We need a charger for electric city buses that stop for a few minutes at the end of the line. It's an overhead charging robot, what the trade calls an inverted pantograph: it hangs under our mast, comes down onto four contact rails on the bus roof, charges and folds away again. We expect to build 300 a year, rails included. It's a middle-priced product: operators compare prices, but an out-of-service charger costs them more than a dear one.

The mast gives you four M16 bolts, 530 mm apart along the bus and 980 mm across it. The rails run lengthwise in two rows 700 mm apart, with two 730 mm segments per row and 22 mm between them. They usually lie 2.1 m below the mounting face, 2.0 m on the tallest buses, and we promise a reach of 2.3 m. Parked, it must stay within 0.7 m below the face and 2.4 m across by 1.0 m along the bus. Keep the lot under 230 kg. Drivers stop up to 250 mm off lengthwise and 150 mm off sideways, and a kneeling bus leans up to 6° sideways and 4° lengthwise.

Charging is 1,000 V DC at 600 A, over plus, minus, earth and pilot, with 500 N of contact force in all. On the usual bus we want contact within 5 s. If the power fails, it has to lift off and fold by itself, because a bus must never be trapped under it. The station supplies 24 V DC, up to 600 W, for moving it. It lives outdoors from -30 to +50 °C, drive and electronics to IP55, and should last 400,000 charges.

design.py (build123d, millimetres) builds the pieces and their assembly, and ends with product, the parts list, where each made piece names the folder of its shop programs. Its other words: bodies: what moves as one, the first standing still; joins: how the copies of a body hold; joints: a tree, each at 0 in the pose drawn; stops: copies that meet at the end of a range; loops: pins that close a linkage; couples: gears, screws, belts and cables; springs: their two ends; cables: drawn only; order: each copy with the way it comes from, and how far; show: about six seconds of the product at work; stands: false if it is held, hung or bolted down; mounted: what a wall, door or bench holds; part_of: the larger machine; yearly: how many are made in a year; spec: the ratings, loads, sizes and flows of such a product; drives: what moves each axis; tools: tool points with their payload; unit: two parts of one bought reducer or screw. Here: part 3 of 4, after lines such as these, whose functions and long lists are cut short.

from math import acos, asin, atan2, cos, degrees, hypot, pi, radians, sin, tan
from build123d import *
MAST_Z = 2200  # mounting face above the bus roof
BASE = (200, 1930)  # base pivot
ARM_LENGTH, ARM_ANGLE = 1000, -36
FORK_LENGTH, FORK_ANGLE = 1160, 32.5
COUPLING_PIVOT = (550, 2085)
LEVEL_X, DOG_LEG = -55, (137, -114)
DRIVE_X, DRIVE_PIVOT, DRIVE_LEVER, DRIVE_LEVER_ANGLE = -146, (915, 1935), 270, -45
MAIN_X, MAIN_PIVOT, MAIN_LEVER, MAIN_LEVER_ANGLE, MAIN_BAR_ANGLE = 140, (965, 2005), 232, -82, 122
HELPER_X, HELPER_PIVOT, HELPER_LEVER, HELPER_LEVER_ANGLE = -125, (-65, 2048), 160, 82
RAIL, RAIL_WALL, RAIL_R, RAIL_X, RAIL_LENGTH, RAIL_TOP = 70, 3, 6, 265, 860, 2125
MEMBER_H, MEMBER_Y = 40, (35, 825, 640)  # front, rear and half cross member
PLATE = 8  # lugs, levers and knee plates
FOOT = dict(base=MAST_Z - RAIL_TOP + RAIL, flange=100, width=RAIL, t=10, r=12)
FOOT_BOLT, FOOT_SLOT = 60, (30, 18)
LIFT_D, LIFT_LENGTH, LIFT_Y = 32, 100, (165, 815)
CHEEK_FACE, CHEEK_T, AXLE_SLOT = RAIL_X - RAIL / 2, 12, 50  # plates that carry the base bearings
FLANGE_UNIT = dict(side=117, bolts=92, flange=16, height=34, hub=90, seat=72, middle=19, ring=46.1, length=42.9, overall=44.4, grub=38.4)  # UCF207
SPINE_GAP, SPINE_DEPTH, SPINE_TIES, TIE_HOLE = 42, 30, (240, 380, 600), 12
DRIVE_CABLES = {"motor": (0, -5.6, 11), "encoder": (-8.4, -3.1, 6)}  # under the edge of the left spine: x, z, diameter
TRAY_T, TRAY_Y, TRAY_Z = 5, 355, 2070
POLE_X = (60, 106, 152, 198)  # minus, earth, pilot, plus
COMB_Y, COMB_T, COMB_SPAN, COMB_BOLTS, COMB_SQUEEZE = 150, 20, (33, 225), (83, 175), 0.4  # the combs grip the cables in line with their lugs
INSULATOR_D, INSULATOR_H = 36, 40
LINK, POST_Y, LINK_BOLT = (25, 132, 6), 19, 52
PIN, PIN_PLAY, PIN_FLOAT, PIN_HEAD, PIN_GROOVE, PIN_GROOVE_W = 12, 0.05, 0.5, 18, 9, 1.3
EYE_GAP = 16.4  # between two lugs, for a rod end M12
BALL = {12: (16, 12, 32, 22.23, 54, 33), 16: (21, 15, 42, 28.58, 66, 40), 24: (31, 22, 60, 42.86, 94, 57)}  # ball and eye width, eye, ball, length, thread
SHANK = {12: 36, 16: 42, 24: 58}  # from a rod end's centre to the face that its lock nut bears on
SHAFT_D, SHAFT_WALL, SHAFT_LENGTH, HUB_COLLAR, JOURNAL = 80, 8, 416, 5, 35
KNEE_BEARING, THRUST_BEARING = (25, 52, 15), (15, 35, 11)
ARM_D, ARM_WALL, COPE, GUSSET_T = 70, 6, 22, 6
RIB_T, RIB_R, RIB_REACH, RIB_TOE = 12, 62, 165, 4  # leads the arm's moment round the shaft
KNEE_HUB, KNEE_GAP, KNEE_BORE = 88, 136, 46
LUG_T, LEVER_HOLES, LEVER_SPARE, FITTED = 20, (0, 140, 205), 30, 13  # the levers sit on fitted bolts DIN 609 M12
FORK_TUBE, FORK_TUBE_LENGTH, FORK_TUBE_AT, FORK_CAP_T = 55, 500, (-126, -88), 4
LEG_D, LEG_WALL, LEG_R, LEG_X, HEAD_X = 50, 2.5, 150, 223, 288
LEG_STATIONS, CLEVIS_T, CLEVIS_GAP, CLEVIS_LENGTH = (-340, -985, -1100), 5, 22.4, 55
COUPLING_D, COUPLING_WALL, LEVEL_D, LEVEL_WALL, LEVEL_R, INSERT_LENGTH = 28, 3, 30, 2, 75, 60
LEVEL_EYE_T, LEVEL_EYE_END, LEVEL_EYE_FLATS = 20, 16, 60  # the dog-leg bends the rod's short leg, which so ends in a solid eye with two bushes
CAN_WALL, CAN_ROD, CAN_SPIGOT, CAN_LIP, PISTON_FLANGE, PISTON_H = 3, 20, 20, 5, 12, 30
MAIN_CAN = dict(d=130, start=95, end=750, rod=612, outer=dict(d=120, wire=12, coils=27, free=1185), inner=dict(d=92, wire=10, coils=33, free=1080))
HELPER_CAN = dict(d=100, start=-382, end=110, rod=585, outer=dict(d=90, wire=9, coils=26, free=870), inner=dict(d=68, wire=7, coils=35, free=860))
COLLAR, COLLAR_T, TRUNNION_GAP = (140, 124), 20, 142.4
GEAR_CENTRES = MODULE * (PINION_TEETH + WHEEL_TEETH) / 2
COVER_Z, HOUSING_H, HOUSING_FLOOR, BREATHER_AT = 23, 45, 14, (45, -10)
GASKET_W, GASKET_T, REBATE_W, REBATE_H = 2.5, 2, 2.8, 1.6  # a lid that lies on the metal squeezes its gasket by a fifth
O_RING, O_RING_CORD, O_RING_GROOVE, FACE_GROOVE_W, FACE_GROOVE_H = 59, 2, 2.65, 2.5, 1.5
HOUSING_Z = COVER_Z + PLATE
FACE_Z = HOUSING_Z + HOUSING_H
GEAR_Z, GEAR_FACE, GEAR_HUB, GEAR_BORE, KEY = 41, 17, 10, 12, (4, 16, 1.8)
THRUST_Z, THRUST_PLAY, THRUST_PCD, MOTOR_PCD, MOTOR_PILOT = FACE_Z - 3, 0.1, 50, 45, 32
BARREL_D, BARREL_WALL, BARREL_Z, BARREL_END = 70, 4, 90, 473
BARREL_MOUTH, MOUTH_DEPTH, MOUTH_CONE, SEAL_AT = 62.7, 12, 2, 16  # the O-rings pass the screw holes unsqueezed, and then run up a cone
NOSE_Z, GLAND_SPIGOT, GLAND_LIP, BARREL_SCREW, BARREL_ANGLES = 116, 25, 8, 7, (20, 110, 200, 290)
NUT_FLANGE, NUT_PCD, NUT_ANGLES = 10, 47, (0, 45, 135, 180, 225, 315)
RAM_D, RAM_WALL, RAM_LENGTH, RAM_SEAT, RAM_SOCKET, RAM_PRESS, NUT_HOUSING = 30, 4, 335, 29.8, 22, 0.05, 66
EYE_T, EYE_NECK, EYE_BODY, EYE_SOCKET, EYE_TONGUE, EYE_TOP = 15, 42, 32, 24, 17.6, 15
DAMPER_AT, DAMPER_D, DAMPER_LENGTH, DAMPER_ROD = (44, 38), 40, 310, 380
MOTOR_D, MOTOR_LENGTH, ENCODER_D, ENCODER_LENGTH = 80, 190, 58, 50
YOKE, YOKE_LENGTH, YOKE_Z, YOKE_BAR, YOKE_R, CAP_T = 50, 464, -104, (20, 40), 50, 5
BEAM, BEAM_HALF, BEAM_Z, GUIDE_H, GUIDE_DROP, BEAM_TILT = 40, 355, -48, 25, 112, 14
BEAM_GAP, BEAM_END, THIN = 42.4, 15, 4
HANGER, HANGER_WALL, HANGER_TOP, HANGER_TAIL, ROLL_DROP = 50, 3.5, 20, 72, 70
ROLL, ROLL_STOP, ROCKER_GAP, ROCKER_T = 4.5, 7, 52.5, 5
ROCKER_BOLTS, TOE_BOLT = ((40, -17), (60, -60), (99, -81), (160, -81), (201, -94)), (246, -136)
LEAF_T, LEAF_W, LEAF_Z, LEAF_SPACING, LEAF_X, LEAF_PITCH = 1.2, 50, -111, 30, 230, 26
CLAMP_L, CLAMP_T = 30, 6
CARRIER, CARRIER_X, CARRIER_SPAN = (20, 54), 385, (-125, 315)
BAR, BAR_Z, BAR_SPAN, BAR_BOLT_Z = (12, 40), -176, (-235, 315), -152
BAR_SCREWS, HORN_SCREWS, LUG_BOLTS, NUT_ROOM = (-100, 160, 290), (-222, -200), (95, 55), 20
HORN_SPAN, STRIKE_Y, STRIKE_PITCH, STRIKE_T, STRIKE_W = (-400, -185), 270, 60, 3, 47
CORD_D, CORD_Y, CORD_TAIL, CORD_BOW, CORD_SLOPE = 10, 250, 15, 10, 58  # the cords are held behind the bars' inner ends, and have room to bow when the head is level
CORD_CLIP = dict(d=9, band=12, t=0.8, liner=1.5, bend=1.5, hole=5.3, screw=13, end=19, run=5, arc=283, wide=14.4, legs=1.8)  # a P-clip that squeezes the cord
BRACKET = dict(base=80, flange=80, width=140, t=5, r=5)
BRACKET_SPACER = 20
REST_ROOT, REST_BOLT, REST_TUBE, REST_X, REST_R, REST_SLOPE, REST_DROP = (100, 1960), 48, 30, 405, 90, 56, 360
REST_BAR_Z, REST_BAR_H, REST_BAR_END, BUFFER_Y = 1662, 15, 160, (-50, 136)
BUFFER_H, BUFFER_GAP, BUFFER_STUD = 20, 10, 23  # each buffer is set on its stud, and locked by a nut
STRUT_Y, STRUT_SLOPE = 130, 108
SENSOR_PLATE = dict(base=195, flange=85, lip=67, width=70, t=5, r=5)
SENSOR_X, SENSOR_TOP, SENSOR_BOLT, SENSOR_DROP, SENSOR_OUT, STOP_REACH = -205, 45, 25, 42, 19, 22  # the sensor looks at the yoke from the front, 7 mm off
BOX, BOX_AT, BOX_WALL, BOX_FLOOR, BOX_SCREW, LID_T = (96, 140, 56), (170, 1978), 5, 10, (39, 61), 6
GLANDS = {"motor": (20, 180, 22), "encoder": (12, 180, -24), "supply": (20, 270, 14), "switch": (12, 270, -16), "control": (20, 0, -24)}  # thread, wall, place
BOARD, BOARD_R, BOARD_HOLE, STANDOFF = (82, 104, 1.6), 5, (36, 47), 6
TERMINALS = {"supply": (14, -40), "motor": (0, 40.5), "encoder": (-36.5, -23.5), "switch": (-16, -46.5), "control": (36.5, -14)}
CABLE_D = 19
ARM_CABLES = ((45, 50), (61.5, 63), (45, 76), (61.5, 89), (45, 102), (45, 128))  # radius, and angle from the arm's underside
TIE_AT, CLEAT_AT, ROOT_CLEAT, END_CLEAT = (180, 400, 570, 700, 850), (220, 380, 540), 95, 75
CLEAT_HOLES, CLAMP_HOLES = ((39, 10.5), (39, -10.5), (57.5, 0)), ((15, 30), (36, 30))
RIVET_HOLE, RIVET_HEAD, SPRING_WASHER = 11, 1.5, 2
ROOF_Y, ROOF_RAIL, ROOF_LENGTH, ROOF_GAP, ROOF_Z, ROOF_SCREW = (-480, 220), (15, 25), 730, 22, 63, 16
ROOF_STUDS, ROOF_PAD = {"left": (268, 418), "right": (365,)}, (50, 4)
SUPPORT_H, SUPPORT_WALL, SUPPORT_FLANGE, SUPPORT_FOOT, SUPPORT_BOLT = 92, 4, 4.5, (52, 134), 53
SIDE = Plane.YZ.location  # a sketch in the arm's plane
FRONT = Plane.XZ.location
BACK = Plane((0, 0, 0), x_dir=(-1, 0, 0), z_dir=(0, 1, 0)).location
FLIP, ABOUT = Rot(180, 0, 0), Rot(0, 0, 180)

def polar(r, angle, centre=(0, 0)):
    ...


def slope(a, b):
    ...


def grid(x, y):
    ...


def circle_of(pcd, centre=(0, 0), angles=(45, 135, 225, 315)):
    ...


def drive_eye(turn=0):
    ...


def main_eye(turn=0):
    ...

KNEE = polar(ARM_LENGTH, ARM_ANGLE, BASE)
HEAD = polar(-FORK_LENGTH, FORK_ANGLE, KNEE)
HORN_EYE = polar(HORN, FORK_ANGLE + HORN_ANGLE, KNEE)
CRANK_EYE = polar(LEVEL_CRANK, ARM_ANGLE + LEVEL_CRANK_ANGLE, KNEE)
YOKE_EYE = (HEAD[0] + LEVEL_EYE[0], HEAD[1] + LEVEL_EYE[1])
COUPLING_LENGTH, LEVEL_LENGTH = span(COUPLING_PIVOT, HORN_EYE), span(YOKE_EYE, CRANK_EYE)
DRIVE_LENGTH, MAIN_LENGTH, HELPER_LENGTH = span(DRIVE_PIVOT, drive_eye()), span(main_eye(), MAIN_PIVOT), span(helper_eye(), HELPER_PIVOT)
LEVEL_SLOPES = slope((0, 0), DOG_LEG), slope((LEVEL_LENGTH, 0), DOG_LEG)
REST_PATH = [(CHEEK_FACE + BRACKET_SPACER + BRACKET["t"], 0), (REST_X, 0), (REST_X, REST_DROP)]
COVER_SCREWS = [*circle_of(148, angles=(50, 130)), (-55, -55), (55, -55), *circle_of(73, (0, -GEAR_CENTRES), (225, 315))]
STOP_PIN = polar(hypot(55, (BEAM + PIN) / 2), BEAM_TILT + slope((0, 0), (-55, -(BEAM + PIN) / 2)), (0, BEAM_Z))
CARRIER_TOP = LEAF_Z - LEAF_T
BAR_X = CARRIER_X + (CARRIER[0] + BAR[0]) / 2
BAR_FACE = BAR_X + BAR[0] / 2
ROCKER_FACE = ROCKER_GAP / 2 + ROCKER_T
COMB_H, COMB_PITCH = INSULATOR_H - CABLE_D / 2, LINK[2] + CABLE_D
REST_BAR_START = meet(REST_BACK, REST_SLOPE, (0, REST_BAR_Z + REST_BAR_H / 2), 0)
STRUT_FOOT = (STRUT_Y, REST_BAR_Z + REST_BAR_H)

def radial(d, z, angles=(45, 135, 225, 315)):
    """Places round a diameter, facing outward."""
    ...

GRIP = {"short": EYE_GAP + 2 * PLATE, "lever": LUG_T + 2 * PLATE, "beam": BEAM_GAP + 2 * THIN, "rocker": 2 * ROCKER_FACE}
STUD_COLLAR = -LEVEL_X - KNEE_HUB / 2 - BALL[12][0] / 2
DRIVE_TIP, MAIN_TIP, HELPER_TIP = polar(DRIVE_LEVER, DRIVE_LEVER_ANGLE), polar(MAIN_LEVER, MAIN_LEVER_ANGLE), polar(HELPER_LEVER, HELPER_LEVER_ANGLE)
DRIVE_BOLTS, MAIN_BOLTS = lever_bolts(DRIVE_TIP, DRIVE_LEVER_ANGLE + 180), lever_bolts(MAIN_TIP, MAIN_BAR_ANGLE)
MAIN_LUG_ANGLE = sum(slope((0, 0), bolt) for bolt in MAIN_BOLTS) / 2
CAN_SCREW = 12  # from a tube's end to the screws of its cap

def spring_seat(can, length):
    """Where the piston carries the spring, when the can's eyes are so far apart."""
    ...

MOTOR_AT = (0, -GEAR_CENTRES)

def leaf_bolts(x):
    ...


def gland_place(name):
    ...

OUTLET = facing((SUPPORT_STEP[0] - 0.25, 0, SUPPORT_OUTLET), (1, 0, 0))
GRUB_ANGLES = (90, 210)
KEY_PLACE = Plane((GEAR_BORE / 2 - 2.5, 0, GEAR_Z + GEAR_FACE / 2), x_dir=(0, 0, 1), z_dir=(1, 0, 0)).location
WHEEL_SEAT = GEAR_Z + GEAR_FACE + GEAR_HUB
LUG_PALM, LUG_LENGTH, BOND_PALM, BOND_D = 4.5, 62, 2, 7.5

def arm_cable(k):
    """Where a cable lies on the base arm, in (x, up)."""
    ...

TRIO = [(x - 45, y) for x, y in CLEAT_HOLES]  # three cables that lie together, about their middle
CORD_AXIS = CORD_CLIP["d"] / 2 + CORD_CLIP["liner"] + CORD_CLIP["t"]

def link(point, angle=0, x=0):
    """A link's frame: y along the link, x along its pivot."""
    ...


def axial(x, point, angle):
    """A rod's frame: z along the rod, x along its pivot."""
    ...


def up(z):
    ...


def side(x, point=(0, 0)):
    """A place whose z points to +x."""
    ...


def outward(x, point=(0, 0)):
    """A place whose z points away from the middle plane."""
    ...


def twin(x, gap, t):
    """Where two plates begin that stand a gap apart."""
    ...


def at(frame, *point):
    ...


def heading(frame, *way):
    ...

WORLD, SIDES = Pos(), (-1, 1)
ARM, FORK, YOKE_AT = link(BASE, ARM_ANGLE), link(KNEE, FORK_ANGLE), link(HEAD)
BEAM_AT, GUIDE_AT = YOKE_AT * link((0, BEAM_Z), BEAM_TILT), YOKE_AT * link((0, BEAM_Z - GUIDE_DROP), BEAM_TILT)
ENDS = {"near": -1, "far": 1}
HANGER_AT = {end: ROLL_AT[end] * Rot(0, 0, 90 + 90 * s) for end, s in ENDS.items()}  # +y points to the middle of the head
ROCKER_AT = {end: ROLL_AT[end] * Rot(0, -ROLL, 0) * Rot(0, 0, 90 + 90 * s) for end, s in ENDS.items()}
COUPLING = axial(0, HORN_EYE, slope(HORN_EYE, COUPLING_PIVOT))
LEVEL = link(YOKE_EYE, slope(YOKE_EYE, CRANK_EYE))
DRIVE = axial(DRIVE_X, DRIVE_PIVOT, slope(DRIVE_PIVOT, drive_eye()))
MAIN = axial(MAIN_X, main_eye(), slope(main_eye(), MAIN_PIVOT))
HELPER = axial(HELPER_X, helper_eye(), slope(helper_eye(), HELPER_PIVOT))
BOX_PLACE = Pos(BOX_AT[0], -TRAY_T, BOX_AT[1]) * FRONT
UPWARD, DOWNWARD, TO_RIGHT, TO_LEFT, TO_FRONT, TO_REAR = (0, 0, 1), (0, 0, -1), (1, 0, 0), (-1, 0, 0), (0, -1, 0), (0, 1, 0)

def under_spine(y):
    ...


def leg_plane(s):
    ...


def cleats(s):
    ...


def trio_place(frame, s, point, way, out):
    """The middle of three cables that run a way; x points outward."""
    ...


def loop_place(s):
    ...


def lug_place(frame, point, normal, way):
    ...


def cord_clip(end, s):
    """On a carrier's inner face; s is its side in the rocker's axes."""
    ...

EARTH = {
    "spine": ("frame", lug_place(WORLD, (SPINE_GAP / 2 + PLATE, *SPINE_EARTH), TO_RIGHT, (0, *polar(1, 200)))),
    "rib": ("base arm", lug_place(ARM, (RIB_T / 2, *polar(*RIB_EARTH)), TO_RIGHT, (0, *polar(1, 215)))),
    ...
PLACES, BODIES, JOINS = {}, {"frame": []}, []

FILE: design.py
class Bench:
    """The steps in which one unit is put together."""

    def __init__(self, name, body):
        self.name, self.body, self.steps = name, body, []

    def place(self, piece, place, body=None):
        PLACES.setdefault(piece, []).append(place)
        BODIES.setdefault(body or self.body, []).append(f"{piece}-{len(PLACES[piece])}")
        return f"{piece}-{len(PLACES[piece])}"

    def put(self, piece, place, way=UPWARD, travel=60, body=None, **joins):
        """One copy, which comes from a way in its own axes; joins: kind=the copies that it is joined to."""
        copy = self.place(piece, place, body)
        self.steps.append({"put": [copy], "from": heading(place, *way), "travel": travel})
        for kind, others in joins.items():
            JOINS.extend([copy, other, kind] for other in ([others] if isinstance(others, str) else others))
        return copy

    def put_all(self, piece, places, way=UPWARD, travel=60, body=None):
        """Copies that all come from one way."""
        copies = [self.place(piece, place, body) for place in places]
        self.steps.append({"put": copies, "from": heading(places[0], *way), "travel": travel})
        return copies

    def put_unit(self, parts, way=UPWARD, travel=60):
        """The parts (piece, place, body) of one bought unit."""
        copies = [self.place(*part) for part in parts]
        self.steps.append({"put": copies, "from": heading(parts[0][1], *way), "travel": travel})
        return copies

    def fit(self, unit, way=UPWARD, travel=100):
        self.steps += [{"group": unit.name, "steps": unit.steps}, {"put": ["@" + unit.name], "from": list(way), "travel": travel}]

    def bolt(self, bolt, nut, places, grip, body=None):
        self.put_all(bolt, places, travel=grip + 40, body=body)
        self.put_all(nut, [place * up(-grip) * FLIP for place in places], travel=35, body=body)

    def terminal_bolt(self, place, grip, body=None):
        """A bolt that clamps only metal, between two spring washers."""
        for face, piece in ((place, "Bolt M8x30"), (place * up(-grip) * FLIP, "Nut M8")):
            self.put("Spring washer", face, travel=25, body=body)
            self.put(piece, face * up(SPRING_WASHER), travel=35, body=body)

    def earth(self, name, wall=None):
        """A bonding lug, screwed to a tapped hole, or to a rivet nut in a thin wall."""
        body, place = EARTH[name]
        if wall:
            self.put("Rivet nut", place * up(-RIVET_HEAD), travel=25, body=body, crimp=wall)
        self.put("Bonding lug", place, travel=10, body=body)
        self.put("Spring washer", place * up(BOND_PALM), travel=10, body=body)
        self.put("Bolt M8x25" if wall else "Bolt M8x12", place * up(BOND_PALM + SPRING_WASHER), travel=30 if wall else 15, body=body)

    def buffer(self, place):
        """A buffer under a place, with its lock nut run on first."""
        unit = Bench(f"buffer {len(PLACES.get('Rest buffer', [])) + 1}", self.body)
        unit.put_unit([(piece, place * up(-BUFFER_GAP) * FLIP) for piece in ("Buffer stud", "Rest buffer")])
        unit.put("Thin nut M8", place * FLIP, DOWNWARD)
        self.fit(unit, DOWNWARD, 30)

    def pin(self, kind, place, body=None):
        """A headed pin that comes from -z of a place midway between its lugs, and its clip."""
        pin = self.put(f"{kind.capitalize()} pin", place * up(-GRIP[kind] / 2), DOWNWARD, GRIP[kind] + 6, body)
        self.put("Pin clip", place * up(GRIP[kind] / 2 + PIN_FLOAT + 0.1), TO_REAR, 20, body, snap=pin)
        return pin

    def tie(self, piece, place, owner, body):
        tie = self.place(piece, place, body)
        self.steps.append({"put": [tie], "in_place": "tied"})
        JOINS.append([tie, owner, "tie"])

    def bushes(self, owner, place, width):
        """Two flanged bushes, pressed in from both sides of a place."""
        return [self.put("Flanged bush", place * turn * up(width / 2), travel=12, press=owner) for turn in (WORLD, FLIP)]

    def bearing(self, name, place, owner, inner_body):
        outer, _ = self.put_unit([(f"{name} outer ring", place), (f"{name} inner ring", place, inner_body)], DOWNWARD, 30)
        JOINS.append([outer, owner, "press"])

    def rod_end(self, d, place, ball_body):
        """A rod end on a place whose z points into the rod, with its lock nut run on first."""
        unit = Bench(f"rod end {len(PLACES.get(f'Rod end M{d}', [])) + 1} M{d}", self.body)
        unit.put_unit([(f"Rod end M{d}", place * FLIP * Rot(0, 0, 90)), (f"Rod end ball M{d}", place * Rot(0, 0, 90), ball_body)])
        unit.put({12: "Thin nut M12", 16: "Left-hand nut M16", 24: "Thin nut M24x2"}[d], place * up(SHANK[d] - d / 2))
        self.fit(unit, heading(place, *DOWNWARD), 40)


def frame_weldment():
    """MAG fillet welds, in a jig."""
    unit, level = Bench("frame weldment", "frame"), RAIL_TOP - MEMBER_H / 2
    member = lambda y: side(RAIL / 2 - RAIL_X, (y, level))
    rear = unit.put("Cross member", member(MEMBER_Y[1]))
    for piece, x in (("Actuator lug", DRIVE_X), ("Spring lug", MAIN_X)):
        for face in sorted(twin(x, EYE_GAP, PLATE), key=abs):
            unit.put(piece, side(face, (MEMBER_Y[1], level)), (0, 0, x), 150, weld=rear)
    spines = [unit.put("Spine", side(x, COUPLING_PIVOT), TO_LEFT, weld=rear) for x in twin(0, SPINE_GAP, PLATE)]
    front = unit.put("Cross member", member(MEMBER_Y[0]), TO_LEFT, weld=spines)
    for x in twin(HELPER_X, EYE_GAP, PLATE):
        unit.put("Front lug", side(x, (MEMBER_Y[0], level)), TO_LEFT, weld=front)
    unit.put("Box plate", Pos(BOX_AT[0], 0, BOX_AT[1]) * FRONT, weld=front)
    half = unit.put("Half member", side(SPINE_GAP / 2 + PLATE, (MEMBER_Y[2], level)), weld=spines[1])
    tray = unit.put("Terminal tray", Pos(0, TRAY_Y, TRAY_Z), TO_RIGHT, weld=spines[1])
    for s in SIDES:
        rail = unit.put("Side rail", Pos(s * RAIL_X, RAIL_LENGTH, RAIL_TOP - RAIL / 2) * FRONT, (s, 0, 0), weld=[front, rear, half, tray][:3 + s])
        unit.put("Bearing plate", side(s * (CHEEK_FACE - CHEEK_T / 2) - CHEEK_T / 2, BASE), TO_FRONT, weld=rail)
        for y, way in ((0, TO_FRONT), (RAIL_LENGTH, TO_REAR)):
            unit.put("Foot", Plane((s * RAIL_X, y, RAIL_TOP - RAIL), x_dir=UPWARD, z_dir=way).location, weld=rail)
        for y in LIFT_Y:
            unit.put("Lifting pin", outward(s * (RAIL_X + RAIL / 2), (y, RAIL_TOP - RAIL / 2)), weld=rail)
    return unit


def spring_pack(unit, name, can, frame, length):
    """Piston, rod, springs and guide cap go into a can; a press holds the cap home while it is screwed."""
    body, end = f"{name.lower()} rod", length - SHANK[12]
    pack, start = Bench(body, body), end - can["rod"]
    pack.put(f"{name} rod", frame * up(start))
    pack.put(f"{name} piston", frame * up(start - PISTON_H), DOWNWARD)
    pack.put("Cap screw M12x35, thread lock", frame * up(start - PISTON_H + 13) * FLIP)
    unit.fit(pack, heading(frame, *UPWARD), can["end"] - start + 40)
    for which in ("outer", "inner"):
        unit.put(f"{name} {which} spring", frame * up(spring_seat(can, length)), travel=can["rod"])
    cap = Bench(f"{name.lower()} guide", unit.body)
    guide = cap.put(f"{name} guide cap", frame * up(can["end"] - CAN_SPIGOT))
    cap.put("Rod bush", frame * up(can["end"] - CAN_SPIGOT + 2), press=guide)
    unit.fit(cap, heading(frame, *UPWARD), end - can["end"] + 40)
    for place in radial(can["d"], can["end"] - CAN_SCREW):
        unit.put("Button screw M8x16, thread lock", frame * place, travel=25)
    unit.body = body
    unit.rod_end(12, frame * up(length) * FLIP, "frame")


def helper_can():
    unit, shell = Bench("helper can", "helper can"), Bench("helper can weldment", "helper can")
    tube = shell.put("Helper can", HELPER * up(HELPER_CAN["start"]))
    shell.put("Trunnion collar", HELPER * up(-COLLAR_T / 2), travel=150, weld=tube)
    unit.fit(shell)
    unit.put("Helper end cap", HELPER * up(HELPER_CAN["start"] + CAN_SPIGOT) * FLIP)
    for place in radial(HELPER_CAN["d"], HELPER_CAN["start"] + CAN_SCREW):
        unit.put("Button screw M8x16, thread lock", HELPER * place, travel=25)
    spring_pack(unit, "Helper", HELPER_CAN, HELPER, HELPER_LENGTH)
    return unit


def main_can():
    unit, end, start = Bench("main can", "main can"), Bench("main can end", "main can"), MAIN_CAN["start"]
    end.put("Main end cap", MAIN * up(start + CAN_SPIGOT) * FLIP)
    end.put("Can hub", MAIN * up(SHANK[12]), DOWNWARD)
    end.put("Cap screw M12x35, thread lock", MAIN * up(start + CAN_SPIGOT - 13))
    end.rod_end(12, MAIN, "base arm")
    unit.put("Main can", MAIN * up(start))
    unit.fit(end, heading(MAIN, *DOWNWARD))
    for place in radial(MAIN_CAN["d"], start + CAN_SCREW):
        unit.put("Button screw M8x16, thread lock", MAIN * place, travel=25)
    spring_pack(unit, "Main", MAIN_CAN, MAIN, MAIN_LENGTH)
    return unit


def knee_end():
    """Arm tube, knee hub and crank are welded first; the hub's seats are bored before the shaft is welded on."""
    unit, crank, place = Bench("knee end", "base arm"), Bench("knee crank", "base arm"), ARM * side(-KNEE_HUB / 2, (ARM_LENGTH, 0))
    tube = unit.put("Arm tube", ARM * Pos(0, COPE, 0) * BACK)
    hub = unit.put("Knee hub", place, TO_RIGHT, weld=tube)
    crank.put("Levelling stud", outward(-KNEE_HUB / 2, CRANK_EYE), weld=crank.put("Knee lug", place, weld=hub))
    unit.fit(crank, TO_LEFT, 60)
    return unit, tube, hub


def base_arm():
    unit, welded, knee = Bench("base arm", "base arm"), Bench("arm weldment", "base arm"), (ARM_LENGTH, 0)
    shaft = welded.put("Shaft tube", ARM * side(-SHAFT_LENGTH / 2))
    rib = welded.put("Root rib", ARM * side(-RIB_T / 2), travel=SHAFT_LENGTH / 2 + 20, weld=shaft)
    welded.put("Drive lug", ARM * side(DRIVE_X - LUG_T / 2), (*polar(1, DRIVE_LEVER_ANGLE), 0), weld=shaft)
    welded.put("Main lug", ARM * side(MAIN_X - LUG_T / 2), (*polar(1, MAIN_LUG_ANGLE), 0), weld=shaft)
    forks = [welded.put("Trunnion lever", ARM * side(x), (*polar(1, HELPER_LEVER_ANGLE), 0), weld=shaft) for x in twin(HELPER_X, TRUNNION_GAP, PLATE)]
    for s in SIDES:
        welded.put("Shaft hub", ARM * outward(s * SHAFT_LENGTH / 2), weld=shaft)
    end, tube, hub = knee_end()
    welded.fit(end, heading(ARM, *TO_REAR), RIB_REACH)
    JOINS.extend([tube, other, "weld"] for other in (shaft, rib))
    for turn in (0, 180):
        welded.put("Gusset", ARM * Rot(0, turn, 0) * up(-GUSSET_T / 2), (1, 1, 0), weld=[shaft, tube])
    unit.fit(welded)
    unit.earth("rib")
    for s in SIDES:
        if s > 0:
            unit.put("Knee sleeve", ARM * side(KNEE_BEARING[2] - KNEE_HUB / 2, knee), travel=90, body="fork")
        unit.bearing("Knee bearing", ARM * outward(s * KNEE_HUB / 2, knee) * FLIP, hub, "fork")
    for x, tip, angle, bolts in ((DRIVE_X, DRIVE_TIP, DRIVE_LEVER_ANGLE + 180, DRIVE_BOLTS), (MAIN_X, MAIN_TIP, MAIN_BAR_ANGLE, MAIN_BOLTS)):
        for face, way in zip(twin(x, LUG_T, PLATE), (DOWNWARD, UPWARD)):
            unit.put("Lever", ARM * side(face, tip) * Rot(0, 0, angle), way, 15)
        heads = [ARM * outward(x + GRIP["lever"] / 2 * x / abs(x), bolt) for bolt in bolts]
        unit.put_all("Fitted bolt", heads, travel=70)
        unit.put_all("Washer M12", [place * up(-GRIP["lever"]) * FLIP for place in heads], travel=30)
        unit.put_all("Lock nut M12", [place * up(-GRIP["lever"] - 2.5) * FLIP for place in heads], travel=30)
    trunnions = [HELPER * turn * side(TRUNNION_GAP / 2) for turn in (ABOUT, WORLD)]
    for place, lever in zip(trunnions, forks):
        unit.put("Flanged bush", place * FLIP, press=lever, travel=12)
    unit.fit(helper_can(), heading(ARM, 0, *polar(1, HELPER_LEVER_ANGLE)), 150)
    for turn in (ABOUT, WORLD):
        unit.put("Trunnion screw", HELPER * turn * side(COLLAR[0] / 2), travel=30, body="helper can")
    return unit


def levelling_rod():
    unit, welded = Bench("levelling rod", "levelling rod"), Bench("levelling weldment", "levelling rod")
    tube = welded.put("Levelling tube", LEVEL * side(LEVEL_X))
    yoke_end, crank_end = [LEVEL * axial(LEVEL_X, (u, 0), angle) for u, angle in zip((0, LEVEL_LENGTH), LEVEL_SLOPES)]
    eye = welded.put("Levelling eye", yoke_end, DOWNWARD, weld=tube)
    welded.put("Levelling insert", crank_end * up(SHANK[12]), DOWNWARD, weld=tube)
    unit.fit(welded)
    unit.bushes(eye, LEVEL * side(LEVEL_X), LEVEL_EYE_T)
    unit.rod_end(12, crank_end, "base arm")
    return unit


def coupling_rod():
    """Its rod ends are right- and left-handed: turning the rod sets the height of the parked head."""
    unit, welded = Bench("coupling rod", "coupling rod"), Bench("coupling weldment", "coupling rod")
    tube = welded.put("Coupling tube", COUPLING * up(SHANK[24] + INSERT_LENGTH))
    ends = [("Horn insert", 24, COUPLING, "fork"), ("Coupling insert", 16, COUPLING * up(COUPLING_LENGTH) * FLIP, "frame")]
    for insert, d, end, _ in ends:
        welded.put(insert, end * up(SHANK[d]), DOWNWARD, weld=tube)
    unit.fit(welded)
    for _, d, end, body in ends:
        unit.rod_end(d, end, body)
    return unit


def fork():
    unit, welded = Bench("fork", "fork"), Bench("fork weldment", "fork")
    tube = welded.put("Fork tube", FORK * side(-FORK_TUBE_LENGTH / 2, FORK_TUBE_AT))
    for s, x in zip(SIDES, twin(0, KNEE_GAP, PLATE)):
        welded.put("Knee plate", FORK * side(x), (0, 0, s), 200, weld=tube)
    for s in SIDES:
        welded.put("Fork cap", FORK * outward(s * FORK_TUBE_LENGTH / 2, FORK_TUBE_AT), weld=tube)
        leg = welded.put("Fork leg", leg_plane(s), TO_RIGHT, weld=tube)
        cap = welded.put("Leg cap", FORK * Pos(s * HEAD_X, LEG_STATIONS[2], 0) * FRONT, weld=leg)
        for x in twin(s * HEAD_X, CLEVIS_GAP, CLEVIS_T):
            welded.put("Clevis plate", FORK * side(x, (-FORK_LENGTH, 0)), TO_LEFT, weld=cap)
    unit.fit(welded)
    unit.earth("clevis")
    return unit


def yoke():
    unit, welded = Bench("yoke", "yoke"), Bench("yoke weldment", "yoke")
    beam = welded.put("Yoke beam", YOKE_AT * side(-YOKE_LENGTH / 2, (0, YOKE_Z)))
    for x in twin(0, BEAM_GAP, THIN):
        welded.put("Yoke cheek", YOKE_AT * side(x), (0, 0, x), 260, weld=beam)
    for x in reversed(twin(LEVEL_X, CLEVIS_GAP, CLEVIS_T)):
        welded.put("Yoke lever", YOKE_AT * side(x), DOWNWARD, 220, weld=beam)
    arms = []
    for s, plane in zip(SIDES, (BACK, FRONT)):
        cap = welded.put("Yoke cap", YOKE_AT * outward(s * YOKE_LENGTH / 2, (0, YOKE_Z)), weld=beam)
        arms.append(welded.put("Yoke arm", YOKE_AT * plane, TO_RIGHT, weld=cap))
    unit.fit(welded)
    for s, arm in zip(SIDES, arms):
        unit.bushes(arm, YOKE_AT * side(s * HEAD_X), YOKE_BAR[0])
    unit.earth("yoke arm")
    unit.earth("yoke beam", beam)
    for s in SIDES:
        unit.pin("beam", YOKE_AT * side(0, (s * -STOP_PIN[0], STOP_PIN[1])) * FLIP * Rot(0, 0, 90 * s))
    return unit


def pivot_bar_unit(piece, body, frame):
    unit = Bench(body, body)
    bar = unit.put(piece, frame * Pos(0, -BEAM_HALF - BEAM_END, 0) * BACK)
    for k in (-1, 0, 1):
        unit.bushes(bar, frame * side(0, (k * BEAM_HALF, 0)), BEAM)
    for name in EARTH:
        if EARTH[name][0] == body:
            unit.earth(name, bar)
    return unit


def hanger(end):
    unit, frame = Bench(f"{end} hanger", f"{end} hanger"), ROCKER_AT[end]
    tube = unit.put("Hanger", HANGER_AT[end] * up(-HANGER_TAIL))
    unit.bushes(tube, HANGER_AT[end] * FRONT, HANGER)
    for k in (1, 2):
        unit.earth(f"{end} hanger {k}", tube)
    unit.body = f"{end} rocker"
    for y, way in ((-ROCKER_GAP / 2, UPWARD), (ROCKER_FACE, DOWNWARD)):
        unit.put("Rocker plate", frame * Pos(0, y, 0) * FRONT, way)
    unit.pin("rocker", frame * BACK)
    return unit

def bar_unit(end, s):
    """A contact bar on its leaf springs; s is its side in the rocker's axes."""
    unit, frame = Bench(f"{end} bar {(s + 3) // 2}", f"{end} rocker"), ROCKER_AT[end]
    half = frame * Rot(0, 0, 90 - 90 * s)
    unit.put("Bar carrier", frame * Pos(s * CARRIER_X, CARRIER_SPAN[1], CARRIER_TOP - CARRIER[1] / 2) * FRONT)
    unit.put("Contact bar", frame * Pos(s * BAR_X, BAR_SPAN[1], BAR_Z + BAR[1] / 2) * FRONT, (s, 0, 0))
    unit.put("Right horn" if s > 0 else "Left horn", frame * outward(s * (CARRIER_X - CARRIER[0] / 2)), DOWNWARD)
    unit.put_all("Button screw M8x30, thread lock", [frame * outward(s * BAR_FACE, (y, BAR_BOLT_Z)) for y in BAR_SCREWS + HORN_SCREWS])
    unit.put("Strike plate", frame * Pos(s * CARRIER_X, STRIKE_Y, CARRIER_TOP) * Rot(0, 0, 90 - 90 * s))
    unit.put_all("Button screw M5x16", [frame * Pos(s * CARRIER_X, STRIKE_Y + k * STRIKE_PITCH / 2, CARRIER_TOP + STRIKE_T) for k in SIDES])
    unit.put_unit([(f"Cord clip {part}", cord_clip(end, s)) for part in ("band", "liner")], travel=20)
    unit.put("Button screw M5x16", cord_clip(end, s) * Pos(CORD_CLIP["screw"], 0, CORD_CLIP["legs"]), travel=25)
    top = LEAF_Z + LEAF_SPACING + LEAF_T
    unit.put("Leaf spring", half * up(CARRIER_TOP))
    unit.put("Leaf spacer", half * Pos(CARRIER_X, LEAF_W / 2, LEAF_Z + LEAF_SPACING / 2) * FRONT, TO_REAR)
    unit.put("Rocker block", half * Pos(0, ROCKER_GAP / 2, 0) * FRONT, TO_REAR)
    unit.put("Leaf spring", half * up(top - LEAF_T))
    unit.put_all("Leaf clamp", [half * Pos(x, 0, top) for x in (LEAF_X, CARRIER_X)])
    unit.put_all("Leaf bolt", [half * Pos(x, y, top + CLAMP_T) for x, y in leaf_bolts(LEAF_X) + leaf_bolts(CARRIER_X)])
    unit.put("Leaf clamp", half * Pos(LEAF_X, 0, CARRIER_TOP) * FLIP)
    seats = [half * Pos(x, y, CARRIER_TOP - CLAMP_T) * FLIP for x, y in leaf_bolts(LEAF_X)]
    unit.put_all("Spring washer", seats)
    unit.put_all("Lock nut M8", [seat * up(SPRING_WASHER) for seat in seats])
    return unit


def bar_lug(end, s, k):
    return ROCKER_AT[end] * Plane((s * BAR_FACE, LUG_BOLTS[k], BAR_BOLT_Z), x_dir=UPWARD, z_dir=(s, 0, 0)).location


EARTH_BAR = ("near", -1)


def clamp_place(end, s):
    x, z = ROCKER_BOLTS[-1]
    return ROCKER_AT[end] * side(s * x - 10, (ROCKER_FACE, z))


def head():
    unit = Bench("head", "yoke")
    unit.fit(yoke())
    for piece, body, frame in (("Balance beam", "balance beam", BEAM_AT), ("Guide bar", "guide bar", GUIDE_AT)):
        unit.fit(pivot_bar_unit(piece, body, frame), heading(frame, 0, 0, 1 if frame is BEAM_AT else -1))
        unit.pin("beam", Pos(frame.position) * outward(-1) * up(-1) * Rot(0, 0, 0 if frame is BEAM_AT else 180))
    for end, way in ENDS.items():
        frame, rocker = ROCKER_AT[end], f"{end} rocker"
        unit.fit(hanger(end), heading(BEAM_AT, 0, way, 0))
        for z in (ROLL_DROP, ROLL_DROP - GUIDE_DROP):
            unit.pin("beam", HANGER_AT[end] * side(0, (0, z)) * Rot(0, 0, 0 if z > 0 else 180), f"{end} hanger")
        for s in SIDES:
            unit.fit(bar_unit(end, s), heading(frame, s, 0, 0), 260)
            unit.put("Toe stop", frame * Pos(s * TOE_BOLT[0], ROCKER_GAP / 2, TOE_BOLT[1]) * FRONT, TO_FRONT, body=rocker)
            bolts = [frame * Pos(s * x, -ROCKER_FACE, z) * FRONT for x, z in (TOE_BOLT, *ROCKER_BOLTS)]
            unit.bolt("Flange screw", "Flange nut", bolts[:-1], GRIP["rocker"], rocker)
            unit.put("Cable clamp", clamp_place(end, s), TO_RIGHT, body=rocker)
            unit.bolt("Flange screw", "Flange nut", bolts[-1:], GRIP["rocker"] + 5, rocker)
            for k in (0, 1):
                lug, palm = ("Cable lug", LUG_PALM) if k in LEADS[end, s] else ("Bonding lug", BOND_PALM) if (end, s) == EARTH_BAR else (None, 0)
                if lug:
                    unit.put(lug, bar_lug(end, s, k), body=rocker)
                unit.terminal_bolt(bar_lug(end, s, k) * up(palm), BAR[0] + palm, rocker)
    return unit


NUT_Z = DRIVE_LENGTH - EYE_NECK - EYE_BODY + EYE_SOCKET - RAM_LENGTH - NUT_HOUSING + RAM_SOCKET - NUT_FLANGE
SCREW_AT, MOTOR_PLACE = DRIVE * Rot(0, 0, -90), DRIVE * Pos(*MOTOR_AT) * Rot(0, 0, -90)


def actuator():
    unit, spindle, ram = Bench("actuator", "actuator"), Bench("spindle", "actuator"), Bench("push tube", "ram")
    forward, backward, floor = heading(DRIVE, *UPWARD), heading(DRIVE, *DOWNWARD), FACE_Z - HOUSING_FLOOR + 6
    socket = ram.put("Nut housing", DRIVE * up(NUT_Z + NUT_FLANGE))
    tube = ram.put("Push tube", DRIVE * up(NUT_Z + NUT_FLANGE + NUT_HOUSING - RAM_SOCKET), press=socket)
    screw, _ = spindle.put_unit([("Ball screw", SCREW_AT, "screw"), ("Ball nut", DRIVE * up(NUT_Z), "ram")])
    spindle.fit(ram, forward, 200)
    spindle.put("Guide ring", DRIVE * up(NUT_Z + NUT_FLANGE + NUT_HOUSING - 20), travel=RAM_LENGTH + 20, body="ram", snap=socket)
    spindle.put_all("Cap screw M6x20", [DRIVE * Pos(x, y, NUT_Z) * FLIP for x, y in circle_of(NUT_PCD, angles=NUT_ANGLES)], body="ram")
    spindle.put("Thrust housing", DRIVE, DOWNWARD, 100)
    for k in (1, 0):
        place = DRIVE * up(THRUST_Z + k * THRUST_BEARING[2])
        spindle.put_unit([("Thrust bearing outer ring", place), ("Thrust bearing inner ring", place, "screw")], DOWNWARD, 70)
    spindle.put("Bearing nut", SCREW_AT * up(WHEEL_SEAT), DOWNWARD, body="screw")
    spindle.put("Gear key", SCREW_AT * KEY_PLACE, travel=10, body="screw")
    spindle.put("Barrel seal", DRIVE * up(BARREL_Z + SEAL_AT + O_RING_GROOVE / 2), DOWNWARD, 80)
    spindle.put("Barrel", DRIVE * up(BARREL_Z), travel=600)
    cap = Bench("barrel cap", "actuator")
    cap_z = BARREL_END - GLAND_SPIGOT
    gland = cap.put("Barrel cap", DRIVE * up(cap_z))
    cap.put("Ram bush", DRIVE * up(cap_z + 3), DOWNWARD, press=gland)
    cap.put("Wiper", DRIVE * up(BARREL_END + 1), press=gland)
    cap.put("Barrel seal", DRIVE * up(BARREL_END - SEAL_AT - O_RING_GROOVE / 2), DOWNWARD)
    spindle.fit(cap, forward, 260)
    for place in radial(BARREL_D, BARREL_Z + BARREL_SCREW, BARREL_ANGLES) + radial(BARREL_D, BARREL_END - BARREL_SCREW, BARREL_ANGLES):
        spindle.put("Button screw M6x10, thread lock", DRIVE * place, travel=15)
    eye = DRIVE * up(DRIVE_LENGTH)
    rod_eye = Bench("rod eye", "ram")
    rod_eye.bushes(rod_eye.put("Rod eye", eye), eye * SIDE, EYE_TONGUE)
    unit.put("Gear housing", DRIVE * up(HOUSING_Z))
    unit.put_all("Face seal", [DRIVE * Pos(x, y, FACE_Z - FACE_GROOVE_H + O_RING_CORD / 2) for x, y in ((0, 0), MOTOR_AT)])
    unit.fit(spindle, forward)
    unit.put_all("Cap screw M6x20", [DRIVE * Pos(x, y, floor) * FLIP for x, y in circle_of(THRUST_PCD)])
    motor = Bench("motor", "actuator")
    _, rotor = motor.put_unit([("Motor", DRIVE * Pos(*MOTOR_AT)), ("Motor rotor", MOTOR_PLACE, "rotor")])
    motor.put("Gear key", MOTOR_PLACE * KEY_PLACE, travel=10, body="rotor")
    unit.fit(motor, forward)
    unit.put_all("Cap screw M5x16", [DRIVE * Pos(x, y, floor) * FLIP for x, y in circle_of(MOTOR_PCD, MOTOR_AT)])
    for piece, frame, shaft, body in (("Gear wheel", SCREW_AT, screw, "screw"), ("Pinion", MOTOR_PLACE, rotor, "rotor")):
        unit.put(piece, frame * up(GEAR_Z), DOWNWARD, body=body)
        unit.put("Gear circlip", frame * up(GEAR_Z - 1.1), DOWNWARD, body=body, snap=shaft)
    unit.put("Ram plug", eye * up(-EYE_NECK - EYE_BODY - 10), body="ram", press=tube)
    unit.put("Sealing ring", DRIVE * Pos(*DAMPER_AT, FACE_Z))
    unit.put_unit([("Damper rod", DRIVE * Pos(*DAMPER_AT, FACE_Z + 1)), ("Damper body", eye * Pos(*DAMPER_AT, -EYE_NECK - EYE_BODY), "ram")])
    unit.fit(rod_eye, forward)
    unit.put("Eye pin", eye * Pos(0, -20, EYE_SOCKET / 2 - EYE_NECK - EYE_BODY) * FRONT, body="ram", press=["Rod eye-1", tube])
    unit.put("Lock nut M10", eye * Pos(*DAMPER_AT, -EYE_NECK), body="ram")
    cover = Bench("gear cover", "actuator")
    lid = cover.put("Gear cover", DRIVE * up(COVER_Z))
    lug = cover.put("Actuator eye", DRIVE * Plane((-EYE_T / 2, 0, 0), x_dir=UPWARD, z_dir=TO_RIGHT).location, TO_LEFT, weld=lid)
    cover.put("Eye bush", DRIVE * side(-EYE_T / 2), press=lug)
    cover.put("Breather", DRIVE * Pos(*BREATHER_AT, COVER_Z) * FLIP)
    unit.put("Gear gasket", DRIVE * up(HOUSING_Z + REBATE_H - GASKET_T), DOWNWARD)
    unit.fit(cover, backward)
    unit.put_all("Cap screw M6x20", [DRIVE * Pos(x, y, COVER_Z) * FLIP for x, y in COVER_SCREWS])
    return unit


def rest_bracket(s):
    unit, face = Bench(f"rest bracket {(s + 3) // 2}", "frame"), s * REST_PATH[0][0]
    foot = unit.put("Rest bracket", Plane((face, REST_ROOT[0] + BRACKET["base"] / 2, REST_ROOT[1]), x_dir=TO_FRONT, z_dir=(-s, 0, 0)).location)
    down = Vector(0, *polar(-1, REST_SLOPE))
    arm = unit.put("Rest arm", Plane((0, *REST_ROOT), x_dir=(s, 0, 0), z_dir=Vector(s, 0, 0).cross(down)).location, TO_RIGHT, weld=foot)
    bar = unit.put("Rest bar", Plane((s * REST_X, *REST_BAR_START), x_dir=UPWARD, z_dir=TO_REAR).location, weld=arm)
    unit.put("Rest strut", Plane((s * REST_X, *STRUT_FOOT), x_dir=(0, *polar(1, STRUT_SLOPE - 90)), z_dir=(0, *polar(1, STRUT_SLOPE))).location, (0, -s, 0), weld=[arm, bar])
    for y in BUFFER_Y:
        unit.buffer(Pos(s * REST_X, y, REST_BAR_Z))
    return unit


SWITCH_FACE = REST_ROOT[0] - BRACKET["base"] / 2
SHELF_Z = REST_ROOT[1] + SENSOR_TOP - SENSOR_PLATE["base"]
LIP_AT = Pos(SENSOR_X, SWITCH_FACE - SENSOR_PLATE["flange"], SHELF_Z - SENSOR_DROP) * FRONT
SWITCH_AT = LIP_AT * up(SENSOR_OUT)


def rest_switch():
    """The buffer stops the yoke itself, which passes the sensor's face and cannot strike it."""
    unit, t = Bench("rest switch", "frame"), SENSOR_PLATE["t"]
    unit.put("Switch bracket", Plane((SENSOR_X, SWITCH_FACE, REST_ROOT[1] + SENSOR_TOP), x_dir=DOWNWARD, z_dir=TO_FRONT).location)
    unit.put("Rest switch", SWITCH_AT)
    unit.put("Switch nut", LIP_AT)
    unit.put("Switch nut", LIP_AT * up(-t) * FLIP, travel=35)
    unit.buffer(Pos(SENSOR_X, SWITCH_FACE - STOP_REACH, SHELF_Z))
    return unit


def controller():
    unit, board = Bench("controller", "frame"), BOX_FLOOR + STANDOFF
    unit.put("Controller box", BOX_PLACE)
    unit.put_all("Board standoff", [BOX_PLACE * Pos(x, y, BOX_FLOOR) for x, y in grid(*BOARD_HOLE)])
    unit.put("Drive board", BOX_PLACE * up(board))
    unit.put_all("Cap screw M3x5", [BOX_PLACE * Pos(x, y, board + BOARD[2]) for x, y in grid(*BOARD_HOLE)])
    for name, (d, _, _) in GLANDS.items():
        unit.put(f"Cable gland M{d}", BOX_PLACE * gland_place(name), travel=20)
    unit.put("Box gasket", BOX_PLACE * up(BOX[2] - REBATE_H))
    unit.put("Box lid", BOX_PLACE * up(BOX[2]))
    unit.put_all("Cap screw M4x16", [BOX_PLACE * Pos(x, y, BOX[2] + LID_T) for x, y in grid(*BOX_SCREW)])
    return unit


LINK_Z = TRAY_Z + TRAY_T + INSULATOR_H


def terminal_lug(pole, under, s):
    """The arm's cables leave to the front (s = -1), the station's to the rear."""
    return lug_place(WORLD, (POLE_X[pole], TRAY_Y + s * LINK_BOLT, LINK_Z + LINK[2] * (not under)), DOWNWARD if under else UPWARD, (0, s, 0))


def terminal(pole):
    """A copper link on two insulators, or on the two posts that earth the frame."""
    unit, x, double = Bench(f"terminal {pole + 1}", "frame"), POLE_X[pole], pole in (0, 3)
    unit.put("Terminal link", Pos(x, TRAY_Y + LINK[1] / 2, LINK_Z + LINK[2] / 2) * FRONT)
    for s in SIDES:
        unit.put("Earth post" if pole == 1 else "Insulator", Pos(x, TRAY_Y + s * POST_Y, TRAY_Z + TRAY_T), DOWNWARD)
        unit.put("Bolt M8x16", Pos(x, TRAY_Y + s * POST_Y, LINK_Z + LINK[2]))
        for under in range(1 + double):
            unit.put("Cable lug", terminal_lug(pole, under, s))
        unit.terminal_bolt(terminal_lug(pole, False, s) * up(LUG_PALM), LINK[2] + (1 + double) * LUG_PALM)
    return unit


def cable_comb(unit, y):
    """Three layers, with the cables laid between them."""
    foot, height = Pos(0, y, TRAY_Z + TRAY_T), 2 * COMB_H + COMB_PITCH
    unit.put("Cable comb", foot * FRONT * up(-COMB_T / 2), TO_REAR)
    unit.put("Comb spacer", foot * up(COMB_H) * FRONT * up(-COMB_T / 2), TO_REAR)
    unit.put("Cable comb", foot * up(height) * FLIP * FRONT * up(-COMB_T / 2), TO_FRONT)
    tops = [foot * Pos(x, 0, height) for x in COMB_BOLTS]
    unit.put_all("Washer M8", tops, travel=20)
    unit.bolt("Cap screw M8x110", "Lock nut M8", [place * up(1.6) for place in tops], 1.6 + height + TRAY_T)


def roof_segment(y, name, start):
    unit = Bench(f"roof rail {len(PLACES.get('Rail support', [])) // 2 + 1}", "frame")
    unit.put(f"{name.capitalize()} roof rail", side(start, (y, ROOF_Z + ROOF_RAIL[1] / 2)))
    supports = [Pos(start + ROOF_SCREW, y, 0), Pos(start + ROOF_LENGTH - ROOF_SCREW, y, 0) * ABOUT]
    unit.put_all("Rail support", supports, DOWNWARD)
    unit.put_all("Cap screw M6x16", [place * up(ROOF_Z - SUPPORT_WALL) * FLIP for place in supports], travel=80)
    terminals = [Pos(start + stud, y, ROOF_Z) * FLIP for stud in ROOF_STUDS[name]]
    unit.put_all("Terminal stud", [place * up(31) for place in terminals])
    unit.put_all("Terminal pad", [side(start + stud - ROOF_PAD[0] / 2, (y, ROOF_Z - ROOF_PAD[1] / 2)) for stud in ROOF_STUDS[name]], TO_FRONT)
    unit.put_all("Washer M8", [place * up(ROOF_PAD[1]) for place in terminals])
    unit.put_all("Nut M8", [place * up(ROOF_PAD[1] + 1.6) for place in terminals])
    for piece, place in zip(("Support gland", "Support plug"), supports[::1 if name == "left" else -1]):  # the outer support has an outlet for a lead of the bus
        unit.put(piece, place * OUTLET * up(0.25), travel=20)
    return unit, [place * Pos(0, s * SUPPORT_BOLT, 0) for place in supports for s in SIDES]


def fork_pin(unit, point):
    """A pin that clamps the knee plates, two spacers and what lies between them."""
    unit.put("Knee pin", side(0, point), travel=220, body="fork")
    for s in SIDES:
        place = outward(s * (KNEE_GAP / 2 + PLATE), point)
        unit.put("Knee washer", place, body="fork")
        unit.put("Lock nut M16", place * up(6), body="fork")


def pantograph():
    whole = Bench("pantograph", "frame")
    whole.fit(frame_weldment())
    whole.earth("spine")
    for pole in range(len(POLE_X)):
        whole.fit(terminal(pole))
    whole.put_all("Bolt M8x16", [Pos(x, TRAY_Y + s * POST_Y, TRAY_Z) * FLIP for x in POLE_X for s in SIDES], travel=60)
    whole.fit(coupling_rod(), heading(COUPLING, *DOWNWARD), 150)
    for s in SIDES:
        whole.put("Spine spacer", outward(s * SPINE_GAP / 2, COUPLING_PIVOT) * FLIP, TO_REAR, 70)
    whole.bolt("Spine bolt", "Lock nut M16", [side(SPINE_GAP / 2 + PLATE, COUPLING_PIVOT)], SPINE_GAP + 2 * PLATE)
    whole.fit(base_arm(), DOWNWARD, 300)
    for s in SIDES:
        place, pitch = outward(s * CHEEK_FACE, BASE), FLANGE_UNIT["bolts"] / 2
        whole.put_unit([("Base bearing housing", place), ("Base bearing inner ring", place, "base arm")])
        seats = [place * Pos(x, y, FLANGE_UNIT["flange"]) for x, y in grid(pitch, pitch)]
        whole.put_all("Washer M12", seats, travel=30)
        whole.put_all("Bolt M12x30, thread lock", [seat * up(2.5) for seat in seats])
        for grub in radial(JOURNAL - 0.02, FLANGE_UNIT["grub"], GRUB_ANGLES):
            whole.put("Set screw M8x6", place * grub * up(6), travel=12, body="base arm")
    whole.pin("short", side(HELPER_X, HELPER_PIVOT) * FLIP)
    whole.fit(levelling_rod(), TO_LEFT, 40)
    whole.put("Pin clip", outward(-KNEE_HUB / 2, CRANK_EYE) * up(STUD_COLLAR + BALL[12][0] + 0.3), TO_REAR, 20, "base arm", snap="Levelling stud-1")
    whole.fit(fork(), heading(FORK, 0, 0, -1), 300)
    for s in SIDES:
        whole.put("Knee spacer", FORK * outward(s * KNEE_HUB / 2), TO_FRONT, 90, "fork")
    fork_pin(whole, KNEE)
    for s in SIDES:
        whole.put("Horn spacer", outward(s * KNEE_GAP / 2, HORN_EYE) * FLIP, TO_REAR, 70, "fork")
    fork_pin(whole, HORN_EYE)
    whole.fit(head(), (0, -1, -1), 200)
    for s in SIDES:
        whole.pin("short", outward(s * HEAD_X, HEAD) * FLIP * ABOUT, "fork")
    whole.pin("short", side(LEVEL_X, YOKE_EYE), "yoke")
    whole.fit(actuator(), DOWNWARD, 200)
    whole.pin("short", side(DRIVE_X, DRIVE_PIVOT) * ABOUT)
    whole.pin("lever", side(DRIVE_X, drive_eye()) * ABOUT, "base arm")
    whole.fit(main_can(), DOWNWARD, 150)
    whole.pin("short", side(MAIN_X, MAIN_PIVOT) * ABOUT)
    whole.put_all("Lever shim", [side(x, main_eye()) for x in twin(MAIN_X, BALL[12][0], 2)], TO_FRONT, 40, "base arm")
    whole.pin("lever", side(MAIN_X, main_eye()) * FLIP, "base arm")
    for s in SIDES:
        bolts = [outward(s * CHEEK_FACE, (REST_ROOT[0], REST_ROOT[1] + k * REST_BOLT)) for k in SIDES]
        whole.put_all("Bracket spacer", bolts, travel=25)
        whole.fit(rest_bracket(s), (s, 0, 0))
        whole.put_all("Bolt M10x35, thread lock", [place * up(BRACKET_SPACER + BRACKET["t"]) for place in bolts], travel=40)
    whole.fit(rest_switch(), TO_FRONT)
    whole.bolt("Bolt M8x25", "Lock nut M8", [Pos(SENSOR_X, SWITCH_FACE - SENSOR_PLATE["t"], REST_ROOT[1] + k * SENSOR_BOLT) * FRONT for k in SIDES], SENSOR_PLATE["t"] + BRACKET["t"])
    whole.fit(controller(), TO_FRONT)
    whole.put_all("Cap screw M5x16", [BOX_PLACE * Pos(x, y, -TRAY_T) * FLIP for x, y in grid(*BOX_SCREW)], travel=25)
    for s in SIDES:
        cable_comb(whole, TRAY_Y + s * COMB_Y)
    for u in TIE_AT:
        whole.tie("Cable tie", ARM * Pos(0, u, 0) * FRONT, "Arm tube-1", "base arm")
    for y in SPINE_TIES:
        whole.tie("Spine tie", under_spine(y + 2.4) * FRONT, "Spine-1", "frame")
    for k, s in enumerate(SIDES):
        whole.steps.append({"put": [whole.place("Loop tie", loop_place(s) * up(-4.5), "yoke")], "in_place": "tied"})
        for cleat in cleats(s):
            place = cleat * up(-6)
            clip = whole.place("Cleat clip", place, "fork")
            whole.steps.append({"put": [clip], "in_place": "opened"})
            JOINS.append([clip, f"Fork leg-{k + 1}", "clamp"])
            whole.put("Cleat saddle", place, TO_RIGHT, 20, "fork")
            whole.put("Cleat worm", place * Rot(0, 0, -55 * s), TO_LEFT, 20, "fork")
    feet = [Pos(s * RAIL_X, y, MAST_Z - FOOT["t"]) * FLIP for s in SIDES for y in (-FOOT_BOLT, RAIL_LENGTH + FOOT_BOLT)]
    whole.put_all("Washer M16", feet, travel=20)
    whole.put_all("Mast bolt", [foot * up(3) for foot in feet], travel=400)
    for y in ROOF_Y:
        for name, start in (("left", -ROOF_GAP / 2 - ROOF_LENGTH), ("right", ROOF_GAP / 2)):
            segment, studs = roof_segment(y, name, start)
            whole.put_all("Roof stud", [up(20) * stud for stud in studs])
            whole.fit(segment)
            whole.put_all("Washer M8", [stud * up(SUPPORT_FLANGE) for stud in studs], travel=20)
            whole.put_all("Lock nut M8", [stud * up(SUPPORT_FLANGE + 1.6) for stud in studs], travel=20)
    return whole.steps


LEADS = {("near", 1): (0, 1), ("near", -1): (1,), ("far", 1): (0, 1), ("far", -1): (1,)}  # plus, earth, minus, pilot: the bolts that take a lug
ORDER = pantograph()


def copies(name, piece):
    return [place * piece for place in PLACES[name]]


# ================================================================ cables
# the middle of each trio between the knee and the first cleat, in the fork's axes: point, heading, outward
ROUND_THE_TUBE = {
    1: [((56, -22, -146), (0.7, 0, -1), (0, 1, 0)), ((114, -30, -177), (1, -0.1, -0.1), (0, 1, 0)), ((205, -56, -142), (1, -0.1, 0.3), (0, 1, 0)), ((287, -140, -104), (0, -1, 0.25), (1, 0, 0))],
    -1: [((-22, -20, -135), (-0.3, 0.1, -1), (0, 1, 0)), ((-90, -36, -192), (-1, -0.15, -0.1), (0, 1, 0)), ((-205, -58, -144), (-1, -0.1, 0.3), (0, 1, 0)), ((-287, -140, -104), (0, -1, 0.25), (-1, 0, 0))],
}
# minus, minus, earth, pilot, plus, plus: terminal, underneath its link, side, hole in the cleats, rocker, lug
POWER = ((0, True, -1, 0, "far", 0), (0, False, -1, 2, "far", 1), (1, False, -1, 1, "near", 1), (2, False, 1, 0, "far", 1), (3, True, 1, 1, "near", 0), (3, False, 1, 2, "near", 1))

# where each cable meets its terminal, from the terminal's middle on the board, and its heading there
PLUG_AT = {"supply": ((0, -9, 18), (0, 1, -0.2)), "motor": ((-10, -9, 16), (1, 0.5, -0.1)), "encoder": ((2, 0, 10), (0.2, 0, -1)), "switch": ((0, 0, 10), (0, 0.4, -1)), "control": ((-2, 4, 11), (-0.2, 0.6, -1))}


def through(body, frame, point, way):
    return [body, at(frame, *point), heading(frame, *way)]


def from_terminal(pole, under, s):
    """From a lug straight through its comb."""
    lug = terminal_lug(pole, under, s)
    return [through("frame", lug, (x, 0, CABLE_D / 2), TO_RIGHT) for x in (LUG_LENGTH - 8, COMB_Y + COMB_T / 2 - LINK_BOLT)]


def feed_cable(k):
    # the station's cables rise to the mast in front of the half member
    points = from_terminal(*POWER[k][:2], 1)
    x, y, z = points[-1][1]
    radius = MAST_Z - z
    return {"d": CABLE_D, "finish": "orange rubber", "through": [*points, *[through("frame", WORLD, (x, *polar(radius, a - 90, (y, MAST_Z))), (0, *polar(1, a))) for a in (45, 90)]]}


def power_cable(k):
    pole, under, s, hole, end, lug = POWER[k]
    x, v = arm_cable(k)
    turn_x, turn_r, (a, b) = (48, 69, 90)[k // 2], (62, 84)[k % 2], TRIO[hole]
    points = [*from_terminal(pole, under, -1), through("frame", link(BASE), (turn_x, *polar(turn_r + 14, 172)), (0, *polar(1, 278))),
              through("base arm", ARM, (turn_x - 8, *polar(turn_r, 262)), (-0.2, *polar(1, -4)))]
    if v > 0:  # round the gusset
        points.append(through("base arm", ARM, (58, 115, v - 32), (-0.15, 1, 0.6)))
    points += [through("base arm", ARM, (x, u - 4.5, v), TO_REAR) for u in TIE_AT]
    below, share = (17 + 23 * s - s * b, a - 68), 0.8  # each cable winds toward its place under the knee hub, and hangs free round it
    r, angle = [(1 - share) * start + share * end for start, end in zip(ARM_CABLES[k], (hypot(*below) + 6, slope((0, 0), below) + 90))]
    across, depth = polar(r, angle - 90)
    points.append(through("base arm", ARM, (min(across, KNEE_GAP / 2 - CABLE_D + 3), ARM_LENGTH - 58, depth), (1.2 * (below[0] - x), 110, 1.2 * (below[1] - v))))
    points += [through("fork", trio_place(FORK, s, *station), (a, b, 0), (0, 0, s)) for station in ROUND_THE_TUBE[s]]
    points += [through("fork", cleat, (*CLEAT_HOLES[hole], 0), (0, 0, s)) for cleat in cleats(s)]
    hanging = trio_place(YOKE_AT, s, (s * 338, -15, -62), (-s * 0.2, -0.4, -1), (s, -0.9, 0.2))
    points += [through("yoke", place, (a, b, 0), (0, 0, s)) for place in (hanging, loop_place(s))]
    rocker, hand, second = ROCKER_AT[end], -s * ENDS[end], (end, s, lug) in (("near", 1, 0), ("far", -1, 0))
    shift = (CABLE_D + 2) * second
    if end == "near":
        points.append(through("yoke", YOKE_AT, (s * (130 + shift / 2), -128 - shift, -205), (-s, -1, -0.3)))
    else:
        points.append(through("yoke", YOKE_AT, (s * (135 + shift / 2), 50 + shift, -200), (-s, 1, 0.2)))
    across, height = CLAMP_HOLES[second]
    y, z = ROCKER_FACE + across, ROCKER_BOLTS[-1][1] + height
    points += [through(f"{end} rocker", rocker, (hand * (62 + shift), 128, z - 28), TO_FRONT), through(f"{end} rocker", rocker, (hand * ROCKER_BOLTS[-1][0], y, z), (hand, 0, 0)),
               through(f"{end} rocker", rocker, (hand * (BAR_FACE - 55), (y + 2 * LUG_BOLTS[1 - second]) / 3, -30), (hand, 0.05 + 0.15 * second, 0)),
               through(f"{end} rocker", bar_lug(end, hand, 1 - second), (LUG_LENGTH - 8, 0, CABLE_D / 2), TO_LEFT)]
    return {"d": CABLE_D, "finish": "orange rubber", "through": points}


def into_box(name):
    """Through a gland, and on to its terminal on the board."""
    gland, (x, y) = BOX_PLACE * gland_place(name), TERMINALS[name]
    (dx, dy, height), way = PLUG_AT[name]
    return [through("frame", gland, (0, 0, 30), DOWNWARD), through("frame", gland, (0, 0, -7), DOWNWARD), through("frame", BOX_PLACE, (x + dx, y + dy, BOX_FLOOR + STANDOFF + BOARD[2] + height), way)]


def drive_cable(name, finish, outlet, crossing):
    """From the motor up the outside of the actuator, across behind the helper can, and forward under the left spine."""
    (x, below, d), y, z = DRIVE_CABLES[name], outlet[1] - GEAR_CENTRES, outlet[2]
    return {"d": d, "finish": finish, "through": [
        through("actuator", DRIVE, (0, y, z), TO_FRONT), through("actuator", DRIVE, (-34, y - 38, z), TO_LEFT), through("actuator", DRIVE, (-67, y - 5, z), TO_REAR),
        through("actuator", DRIVE, (-MOTOR_D / 2 - 8, -70, z), TO_REAR), through("actuator", DRIVE, (-56, 20, (z + 170) / 2), (0, 1, -0.4)), through("frame", WORLD, (-140, crossing, 2025), (1, 0, 0.3)),
        *[through("frame", under_spine(tie), (x, 0, below), TO_FRONT) for tie in reversed(SPINE_TIES)], through("frame", under_spine(60), (x + 10, 0, below - 12), TO_FRONT), *into_box(name)]}


def station_cable(name, d, x, turn):
    """From the mast's face down to the controller."""
    return {"d": d, "finish": "black rubber", "through": [through("frame", WORLD, (x, 84, MAST_Z), DOWNWARD), *[through("frame", WORLD, *point) for point in turn], *into_box(name)]}


def cord(s):
    """An elastic rubber cord between the inner ends of two bars. It leaves its clips along the bars, and so bends alike whichever way the beam tips."""
    near, far = [Vector(at(cord_clip(end, -s * way), 0, 0, CORD_AXIS)) for end, way in ENDS.items()]
    tail, middle = Vector(0, CORD_TAIL, 0), (near + far) / 2 - Vector(s * CORD_BOW, 0, 0)
    points = [("near", near - tail, TO_REAR), ("near", near, TO_REAR), ("near", middle, (0, *polar(1, CORD_SLOPE))), ("far", far, TO_REAR), ("far", far + tail, TO_REAR)]
    return {"d": CORD_D, "finish": "black rubber", "through": [through(f"{end} rocker", WORLD, point, way) for end, point, way in points]}
